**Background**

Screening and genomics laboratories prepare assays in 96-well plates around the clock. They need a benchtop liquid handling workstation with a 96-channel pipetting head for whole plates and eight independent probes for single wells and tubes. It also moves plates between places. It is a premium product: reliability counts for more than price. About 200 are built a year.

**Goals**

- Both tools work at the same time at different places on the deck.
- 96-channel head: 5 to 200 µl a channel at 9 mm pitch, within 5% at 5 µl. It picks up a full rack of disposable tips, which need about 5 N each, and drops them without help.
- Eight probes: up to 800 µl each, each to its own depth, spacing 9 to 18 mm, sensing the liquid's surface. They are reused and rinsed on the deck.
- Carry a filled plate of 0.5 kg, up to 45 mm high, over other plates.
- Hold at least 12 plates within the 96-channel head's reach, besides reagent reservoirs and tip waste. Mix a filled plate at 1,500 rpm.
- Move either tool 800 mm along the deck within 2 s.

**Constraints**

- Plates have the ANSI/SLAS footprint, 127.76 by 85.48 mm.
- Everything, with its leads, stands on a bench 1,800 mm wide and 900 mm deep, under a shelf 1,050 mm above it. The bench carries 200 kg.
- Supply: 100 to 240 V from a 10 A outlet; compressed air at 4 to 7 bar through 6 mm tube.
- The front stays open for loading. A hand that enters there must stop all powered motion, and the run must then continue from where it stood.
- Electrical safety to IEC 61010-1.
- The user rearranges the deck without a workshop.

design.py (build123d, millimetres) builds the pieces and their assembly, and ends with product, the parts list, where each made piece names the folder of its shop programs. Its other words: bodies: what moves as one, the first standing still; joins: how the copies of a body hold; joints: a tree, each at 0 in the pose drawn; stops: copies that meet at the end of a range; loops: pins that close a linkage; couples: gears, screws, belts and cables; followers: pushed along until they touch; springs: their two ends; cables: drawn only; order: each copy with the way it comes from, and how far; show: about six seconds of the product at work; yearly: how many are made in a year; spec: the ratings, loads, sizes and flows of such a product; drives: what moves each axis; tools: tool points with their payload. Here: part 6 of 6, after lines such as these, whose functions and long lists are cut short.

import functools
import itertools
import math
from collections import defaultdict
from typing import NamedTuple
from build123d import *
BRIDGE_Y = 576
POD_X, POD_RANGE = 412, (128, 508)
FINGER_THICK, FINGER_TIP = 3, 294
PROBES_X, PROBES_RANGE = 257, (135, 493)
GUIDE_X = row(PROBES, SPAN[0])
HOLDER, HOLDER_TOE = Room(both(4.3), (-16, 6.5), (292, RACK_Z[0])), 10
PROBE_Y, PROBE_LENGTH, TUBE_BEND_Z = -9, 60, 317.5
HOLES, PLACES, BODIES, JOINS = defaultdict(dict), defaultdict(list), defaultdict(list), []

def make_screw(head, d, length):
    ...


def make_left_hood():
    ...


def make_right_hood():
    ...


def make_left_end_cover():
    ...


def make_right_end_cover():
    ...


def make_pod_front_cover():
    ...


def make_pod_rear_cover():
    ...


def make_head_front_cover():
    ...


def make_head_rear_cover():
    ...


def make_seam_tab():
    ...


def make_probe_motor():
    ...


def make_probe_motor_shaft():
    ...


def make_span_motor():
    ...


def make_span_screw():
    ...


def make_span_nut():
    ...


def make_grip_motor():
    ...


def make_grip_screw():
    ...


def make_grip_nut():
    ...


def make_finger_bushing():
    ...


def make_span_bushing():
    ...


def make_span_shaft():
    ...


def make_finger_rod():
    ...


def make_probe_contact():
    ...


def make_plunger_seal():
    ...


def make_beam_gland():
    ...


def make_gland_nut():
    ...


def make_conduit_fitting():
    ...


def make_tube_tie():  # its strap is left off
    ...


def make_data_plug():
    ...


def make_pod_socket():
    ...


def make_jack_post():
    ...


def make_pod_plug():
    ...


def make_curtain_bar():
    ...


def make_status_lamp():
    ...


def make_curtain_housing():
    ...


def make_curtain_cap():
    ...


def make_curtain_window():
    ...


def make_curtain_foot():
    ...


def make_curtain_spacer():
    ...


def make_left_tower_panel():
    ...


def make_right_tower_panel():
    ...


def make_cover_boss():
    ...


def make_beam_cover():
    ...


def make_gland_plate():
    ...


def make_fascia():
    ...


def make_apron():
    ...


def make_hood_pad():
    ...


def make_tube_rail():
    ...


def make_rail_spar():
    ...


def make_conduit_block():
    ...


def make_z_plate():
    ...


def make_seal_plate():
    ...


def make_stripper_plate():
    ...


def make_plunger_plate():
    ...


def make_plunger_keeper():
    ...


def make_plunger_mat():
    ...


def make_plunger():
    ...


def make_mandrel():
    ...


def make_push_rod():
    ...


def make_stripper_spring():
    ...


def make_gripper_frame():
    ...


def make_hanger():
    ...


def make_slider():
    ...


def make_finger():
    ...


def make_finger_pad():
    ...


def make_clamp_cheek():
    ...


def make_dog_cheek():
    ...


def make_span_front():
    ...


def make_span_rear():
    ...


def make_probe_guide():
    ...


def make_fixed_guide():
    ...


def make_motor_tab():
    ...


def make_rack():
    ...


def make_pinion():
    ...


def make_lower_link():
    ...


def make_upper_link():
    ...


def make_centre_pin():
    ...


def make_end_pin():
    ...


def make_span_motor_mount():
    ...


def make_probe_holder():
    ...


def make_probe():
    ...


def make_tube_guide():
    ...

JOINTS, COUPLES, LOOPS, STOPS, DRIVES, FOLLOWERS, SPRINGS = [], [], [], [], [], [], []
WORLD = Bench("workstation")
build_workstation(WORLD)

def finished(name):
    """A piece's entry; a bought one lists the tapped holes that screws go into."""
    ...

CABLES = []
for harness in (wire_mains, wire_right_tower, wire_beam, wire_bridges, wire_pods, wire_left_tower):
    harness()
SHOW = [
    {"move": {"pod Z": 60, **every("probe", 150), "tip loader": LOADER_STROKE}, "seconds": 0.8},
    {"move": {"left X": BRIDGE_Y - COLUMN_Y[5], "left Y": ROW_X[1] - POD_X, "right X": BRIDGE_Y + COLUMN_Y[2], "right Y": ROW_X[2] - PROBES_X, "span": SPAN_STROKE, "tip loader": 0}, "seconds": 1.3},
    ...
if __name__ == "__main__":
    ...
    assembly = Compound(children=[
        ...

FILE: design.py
        *[place * make_mandrel() for place in PLACES["Mandrel"]],  # Mandrel
        *[place * make_plunger_seal() for place in PLACES["Plunger seal"]],  # Plunger seal
        *[place * make_seal_plate() for place in PLACES["Seal plate"]],  # Seal plate
        *[place * make_stripper_spring() for place in PLACES["Stripper spring"]],  # Stripper spring
        *[place * make_push_rod() for place in PLACES["Push rod"]],  # Push rod
        *[place * make_stripper_plate() for place in PLACES["Stripper plate"]],  # Stripper plate
        *[place * make_plunger_plate() for place in PLACES["Plunger plate"]],  # Plunger plate
        *[place * make_plunger() for place in PLACES["Plunger"]],  # Plunger
        *[place * make_plunger_keeper() for place in PLACES["Plunger keeper"]],  # Plunger keeper
        *[place * make_plunger_mat() for place in PLACES["Plunger mat"]],  # Plunger mat
        *[place * make_gripper_frame() for place in PLACES["Gripper frame"]],  # Gripper frame
        *[place * make_hanger() for place in PLACES["Hanger"]],  # Hanger
        *[place * make_finger_rod() for place in PLACES["Finger rod"]],  # Finger rod
        *[place * make_grip_motor() for place in PLACES["Grip motor"]],  # Grip motor
        *[place * make_grip_screw() for place in PLACES["Grip screw"]],  # Grip screw
        *[place * make_slider() for place in PLACES["Slider"]],  # Slider
        *[place * make_finger_bushing() for place in PLACES["Finger bushing"]],  # Finger bushing
        *[place * make_grip_nut() for place in PLACES["Grip nut"]],  # Grip nut
        *[place * make_finger() for place in PLACES["Finger"]],  # Finger
        *[place * make_finger_pad() for place in PLACES["Finger pad"]],  # Finger pad
        *[place * make_pod_front_cover() for place in PLACES["Pod front cover"]],  # Pod front cover
        *[place * make_head_front_cover() for place in PLACES["Head front cover"]],  # Head front cover
        *[place * make_pod_rear_cover() for place in PLACES["Pod rear cover"]],  # Pod rear cover
        *[place * make_seam_tab() for place in PLACES["Seam tab"]],  # Seam tab
        *[place * make_pod_plug() for place in PLACES["Pod plug"]],  # Pod plug
        *[place * make_pod_socket() for place in PLACES["Pod socket"]],  # Pod socket
        *[place * make_jack_post() for place in PLACES["Jack post"]],  # Jack post
        *[place * make_head_rear_cover() for place in PLACES["Head rear cover"]],  # Head rear cover
        *[place * make_z_plate() for place in PLACES["Z plate"]],  # Z plate
        *[place * make_clamp_cheek() for place in PLACES["Clamp cheek"]],  # Clamp cheek
        *[place * make_dog_cheek() for place in PLACES["Dog cheek"]],  # Dog cheek
        *[place * make_tube_guide() for place in PLACES["Tube guide"]],  # Tube guide
        *[place * make_span_shaft() for place in PLACES["Span shaft"]],  # Span shaft
        *[place * make_probe_guide() for place in PLACES["Probe guide"]],  # Probe guide
        *[place * make_span_bushing() for place in PLACES["Span bushing"]],  # Span bushing
        *[place * make_rack() for place in PLACES["Rack"]],  # Rack
        *[place * make_probe_holder() for place in PLACES["Probe holder"]],  # Probe holder
        *[place * make_probe() for place in PLACES["Probe"]],  # Probe
        *[place * make_probe_contact() for place in PLACES["Probe contact"]],  # Probe contact
        *[place * make_motor_tab() for place in PLACES["Motor tab"]],  # Motor tab
        *[place * make_probe_motor() for place in PLACES["Probe motor"]],  # Probe motor
        *[place * make_probe_motor_shaft() for place in PLACES["Probe motor shaft"]],  # Probe motor shaft
        *[place * make_pinion() for place in PLACES["Pinion"]],  # Pinion
        *[place * make_fixed_guide() for place in PLACES["Fixed guide"]],  # Fixed guide
        *[place * make_span_front() for place in PLACES["Span front"]],  # Span front
        *[place * make_span_rear() for place in PLACES["Span rear"]],  # Span rear
        *[place * make_lower_link() for place in PLACES["Lower link"]],  # Lower link
        *[place * make_upper_link() for place in PLACES["Upper link"]],  # Upper link
        *[place * make_centre_pin() for place in PLACES["Centre pin"]],  # Centre pin
        *[place * make_end_pin() for place in PLACES["End pin"]],  # End pin
        *[place * make_span_motor_mount() for place in PLACES["Span motor mount"]],  # Span motor mount
        *[place * make_span_motor() for place in PLACES["Span motor"]],  # Span motor
        *[place * make_span_screw() for place in PLACES["Span screw"]],  # Span screw
        *[place * make_span_nut() for place in PLACES["Span nut"]],  # Span nut
        *[place * make_left_hood() for place in PLACES["Left hood"]],  # Left hood
        *[place * make_rail_spar() for place in PLACES["Rail spar"]],  # Rail spar
        *[place * make_tube_rail() for place in PLACES["Tube rail"]],  # Tube rail
        *[place * make_tube_tie() for place in PLACES["Tube tie"]],  # Tube tie
        *[place * make_conduit_block() for place in PLACES["Conduit block"]],  # Conduit block
        *[place * make_conduit_fitting() for place in PLACES["Conduit fitting"]],  # Conduit fitting
        *[place * make_hood_pad() for place in PLACES["Hood pad"]],  # Hood pad
        *[place * make_right_hood() for place in PLACES["Right hood"]],  # Right hood
        *[place * make_apron() for place in PLACES["Apron"]],  # Apron
        *[place * make_left_end_cover() for place in PLACES["Left end cover"]],  # Left end cover
        *[place * make_cover_boss() for place in PLACES["Cover boss"]],  # Cover boss
        *[place * make_right_end_cover() for place in PLACES["Right end cover"]],  # Right end cover
        *[place * make_beam_cover() for place in PLACES["Beam cover"]],  # Beam cover
        *[place * make_gland_plate() for place in PLACES["Gland plate"]],  # Gland plate
        *[place * make_beam_gland() for place in PLACES["Beam gland"]],  # Beam gland
        *[place * make_gland_nut() for place in PLACES["Gland nut"]],  # Gland nut
        *[place * make_fascia() for place in PLACES["Fascia"]],  # Fascia
        *[place * make_status_lamp() for place in PLACES["Status lamp"]],  # Status lamp
        *[place * make_left_tower_panel() for place in PLACES["Left tower panel"]],  # Left tower panel
        *[place * make_right_tower_panel() for place in PLACES["Right tower panel"]],  # Right tower panel
        *[place * make_data_plug() for place in PLACES["Data plug"]],  # Data plug
        *[place * make_curtain_housing() for place in PLACES["Curtain housing"]],  # Curtain housing
        *[place * make_curtain_bar() for place in PLACES["Curtain bar"]],  # Curtain bar
        *[place * make_curtain_window() for place in PLACES["Curtain window"]],  # Curtain window
        *[place * make_curtain_cap() for place in PLACES["Curtain cap"]],  # Curtain cap
        *[place * make_curtain_foot() for place in PLACES["Curtain foot"]],  # Curtain foot
        *[place * make_curtain_spacer() for place in PLACES["Curtain spacer"]],  # Curtain spacer
        *[place * make_screw("Button", 3, 5) for place in PLACES["Button screw M3x5"]],  # Button screw M3x5
        *[place * make_screw("Button", 3, 6) for place in PLACES["Button screw M3x6"]],  # Button screw M3x6
        *[place * make_screw("Button", 3, 8) for place in PLACES["Button screw M3x8"]],  # Button screw M3x8
        *[place * make_screw("Button", 3, 10) for place in PLACES["Button screw M3x10"]],  # Button screw M3x10
        *[place * make_screw("Button", 3, 12) for place in PLACES["Button screw M3x12"]],  # Button screw M3x12
        *[place * make_screw("Button", 4, 6) for place in PLACES["Button screw M4x6"]],  # Button screw M4x6
        *[place * make_screw("Button", 4, 8) for place in PLACES["Button screw M4x8"]],  # Button screw M4x8
        *[place * make_screw("Button", 4, 10) for place in PLACES["Button screw M4x10"]],  # Button screw M4x10
        *[place * make_screw("Button", 4, 16) for place in PLACES["Button screw M4x16"]],  # Button screw M4x16
        *[place * make_screw("Button", 4, 20) for place in PLACES["Button screw M4x20"]],  # Button screw M4x20
        *[place * make_screw("Button", 4, 40) for place in PLACES["Button screw M4x40"]],  # Button screw M4x40
        *[place * make_screw("Button", 5, 25) for place in PLACES["Button screw M5x25"]],  # Button screw M5x25
        *[place * make_screw("Cap", 2, 12) for place in PLACES["Cap screw M2x12"]],  # Cap screw M2x12
        *[place * make_screw("Cap", 2.5, 8) for place in PLACES["Cap screw M2.5x8"]],  # Cap screw M2.5x8
        *[place * make_screw("Cap", 2.5, 10) for place in PLACES["Cap screw M2.5x10"]],  # Cap screw M2.5x10
        *[place * make_screw("Cap", 3, 6) for place in PLACES["Cap screw M3x6"]],  # Cap screw M3x6
        *[place * make_screw("Cap", 3, 8) for place in PLACES["Cap screw M3x8"]],  # Cap screw M3x8
        *[place * make_screw("Cap", 3, 10) for place in PLACES["Cap screw M3x10"]],  # Cap screw M3x10
        *[place * make_screw("Cap", 3, 12) for place in PLACES["Cap screw M3x12"]],  # Cap screw M3x12
        *[place * make_screw("Cap", 3, 16) for place in PLACES["Cap screw M3x16"]],  # Cap screw M3x16
        *[place * make_screw("Cap", 3, 20) for place in PLACES["Cap screw M3x20"]],  # Cap screw M3x20
        *[place * make_screw("Cap", 4, 10) for place in PLACES["Cap screw M4x10"]],  # Cap screw M4x10
        *[place * make_screw("Cap", 4, 12) for place in PLACES["Cap screw M4x12"]],  # Cap screw M4x12
        *[place * make_screw("Cap", 4, 16) for place in PLACES["Cap screw M4x16"]],  # Cap screw M4x16
        *[place * make_screw("Cap", 4, 20) for place in PLACES["Cap screw M4x20"]],  # Cap screw M4x20
        *[place * make_screw("Cap", 4, 25) for place in PLACES["Cap screw M4x25"]],  # Cap screw M4x25
        *[place * make_screw("Cap", 4, 35) for place in PLACES["Cap screw M4x35"]],  # Cap screw M4x35
        *[place * make_screw("Cap", 4, 75) for place in PLACES["Cap screw M4x75"]],  # Cap screw M4x75
        *[place * make_screw("Cap", 5, 6) for place in PLACES["Cap screw M5x6"]],  # Cap screw M5x6
        *[place * make_screw("Cap", 5, 12) for place in PLACES["Cap screw M5x12"]],  # Cap screw M5x12
        *[place * make_screw("Cap", 5, 16) for place in PLACES["Cap screw M5x16"]],  # Cap screw M5x16
        *[place * make_screw("Cap", 5, 20) for place in PLACES["Cap screw M5x20"]],  # Cap screw M5x20
        *[place * make_screw("Cap", 6, 16) for place in PLACES["Cap screw M6x16"]],  # Cap screw M6x16
        *[place * make_screw("Cap", 6, 20) for place in PLACES["Cap screw M6x20"]],  # Cap screw M6x20
        *[place * make_screw("Cap", 6, 25) for place in PLACES["Cap screw M6x25"]],  # Cap screw M6x25
        *[place * make_screw("Cap", 6, 35) for place in PLACES["Cap screw M6x35"]],  # Cap screw M6x35
        *[place * make_screw("Cap", 6, 55) for place in PLACES["Cap screw M6x55"]],  # Cap screw M6x55
        *[place * make_screw("Cap", 8, 20) for place in PLACES["Cap screw M8x20"]],  # Cap screw M8x20
        *[place * make_screw("Flush", 2, 6) for place in PLACES["Flush screw M2x6"]],  # Flush screw M2x6
        *[place * make_screw("Flush", 2, 10) for place in PLACES["Flush screw M2x10"]],  # Flush screw M2x10
        *[place * make_screw("Flush", 2.5, 6) for place in PLACES["Flush screw M2.5x6"]],  # Flush screw M2.5x6
        *[place * make_screw("Flush", 2.5, 8) for place in PLACES["Flush screw M2.5x8"]],  # Flush screw M2.5x8
        *[place * make_screw("Flush", 3, 6) for place in PLACES["Flush screw M3x6"]],  # Flush screw M3x6
        *[place * make_screw("Flush", 3, 8) for place in PLACES["Flush screw M3x8"]],  # Flush screw M3x8
        *[place * make_screw("Flush", 3, 10) for place in PLACES["Flush screw M3x10"]],  # Flush screw M3x10
        *[place * make_screw("Flush", 3, 12) for place in PLACES["Flush screw M3x12"]],  # Flush screw M3x12
        *[place * make_screw("Flush", 3, 16) for place in PLACES["Flush screw M3x16"]],  # Flush screw M3x16
        *[place * make_screw("Flush", 4, 10) for place in PLACES["Flush screw M4x10"]],  # Flush screw M4x10
        *[place * make_screw("Flush", 4, 12) for place in PLACES["Flush screw M4x12"]],  # Flush screw M4x12
        *[place * make_screw("Flush", 4, 16) for place in PLACES["Flush screw M4x16"]],  # Flush screw M4x16
        *[place * make_screw("Flush", 5, 16) for place in PLACES["Flush screw M5x16"]],  # Flush screw M5x16
        *[place * make_screw("Flush", 5, 20) for place in PLACES["Flush screw M5x20"]],  # Flush screw M5x20
        *[place * make_screw("Flush", 6, 16) for place in PLACES["Flush screw M6x16"]],  # Flush screw M6x16
        *[place * make_screw("Flush", 6, 20) for place in PLACES["Flush screw M6x20"]],  # Flush screw M6x20
        *[place * make_screw("Set", 2, 3) for place in PLACES["Set screw M2x3"]],  # Set screw M2x3
        *[place * make_screw("Set", 3, 5) for place in PLACES["Set screw M3x5"]],  # Set screw M3x5
        *[place * make_screw("Set", 3, 6) for place in PLACES["Set screw M3x6"]],  # Set screw M3x6
        *[place * make_screw("Set", 4, 6) for place in PLACES["Set screw M4x6"]],  # Set screw M4x6
        *[place * make_screw("Set", 4, 8) for place in PLACES["Set screw M4x8"]],  # Set screw M4x8
        *[place * make_screw("Set", 5, 6) for place in PLACES["Set screw M5x6"]],  # Set screw M5x6
        *[place * make_screw("Set", 5, 8) for place in PLACES["Set screw M5x8"]],  # Set screw M5x8
    ])

product = {
    "name": "Liquid handling workstation",
    "yearly": 200,
    "pieces": {name: finished(name) for name in PLACES},
    "bodies": {"frame": BODIES["frame"], **BODIES},
    "joins": JOINS,
    "joints": JOINTS,
    "stops": STOPS,
    "loops": LOOPS,
    "couples": COUPLES,
    "followers": FOLLOWERS,
    "springs": SPRINGS,
    "drives": DRIVES,
    "tools": [
        {"on": "Finger-1", "at": [POD_X, BRIDGE_Y, FINGER_TIP], "payload_kg": 0.5},
        *({"on": f"Probe-{k + 1}", "at": [PROBES_X + x, PROBE_Y - BRIDGE_Y, HOLDER.z[0] - PROBE_LENGTH], "payload_kg": 0.01} for k, x in enumerate(GUIDE_X)),
    ],
    # Mains 100-240 V, 10 A, stays in the right tower: inlet with fuses, breaker, then the logic supply directly, and the motor and drive
    #   supplies through two contactors in series; each mains cable has an earth core. The inlet's earth has its own stud on the tower; a second
    #   stud bonds the power plate and the side panel.
    # Stop: the button and the light curtain open the safety relay. Its instant contacts cut the loader valve's feed, so that the valve centres and
    #   vents both sides of the ram, and tell the main board, which has all axes braked by their motors (X from 600 mm/s in 11 mm). Its delayed contacts
    #   drop the contactors 0.15 s later, whose mirror contacts it checks at reset; the brakes of Z and of the probes then fall in, and the servo boards
    #   short their motors. Controllers and encoders stay on, so the run goes on from where it stood.
    # 24 V logic, 2.5 A (logic supply, limited power), always on: main board (RS-232 host link, CAN, status lamp), light curtain, safety relay, contactor
    #   coils, loader valve (two outputs of the main board, by the lower left socket), and by a core of every CAN cable the controllers and encoders of all
    #   boards, of the eight syringe pumps, the shaker and the wash pump (0.4 A for these ten, at their logic inputs; 2 A in all).
    # 48 V, 7.3 A (motor supply), by an 8 A fuse, with a shunt regulator for what braking returns; the controller keeps the sum of the currents under 7 A:
    #   a servo board on the beam for each bridge: X motor (6 A peak) and its encoder and home sensor by their own leads; Y motor (3 A), encoder
    #   and home sensor by the flat cable (left) or the conduit (right), with a terminal block at each end;
    #   the pod's servo board, by the flat cable and the pod's loop: Z motor (3.5 A) with its 24 V brake, dispense motor (3 A), their encoders.
    # 24 V drives, 21 A (drive supply; 18.5 A with everything running), by the fuse block:
    #   6.3 A: three probe boards (5.5 A in all), by the terminal blocks. Each channel's current limit is set to its motor's peak: probe 0.58 A, span and
    #   lift 0.42 A, grip 0.07 A, on which they also find their zero against a stop. Two boards, by the conduit and a rolling cable each, drive the eight probe
    #   motors with their brakes and the span motor, and the right one senses the liquid through a screened lead to each probe; the one in the pod
    #   drives gripper lift and both grip motors, and reads the limit sensors of Z and dispense;
    #   2 x 8 A: the motors of four syringe pumps each (1.5 A a pump), with the CAN bus and the logic supply from the main board through all eight;
    #   2 A: the upper left socket, with the CAN bus and the logic supply by way of the two right sockets: shaker, and from there the wash pump.
    # Air 4 to 7 bar: left tower inlet, two regulators (the second set to 2.75 bar), outlet, the valve in the tip loader's box, the cylinder.
    #   The spare outlet, on the first regulator, is shut by its own valve.
    # Liquid: manifold, a pump's valve, its syringe, the valve again, conduit, probe; the wash pump drains the trough. The hoses from the
    #   user's supply bottle to the manifold and from the wash pump to the waste bottle are left off
    # A cable of several cores, and the bundle in the conduit, is drawn as one
    "cables": CABLES,
    "order": WORLD.steps,
    "show": SHOW,
    "spec": {"size": [813, 1524, None], "grams": 160000, "volts": 230, "watts": 940},
}
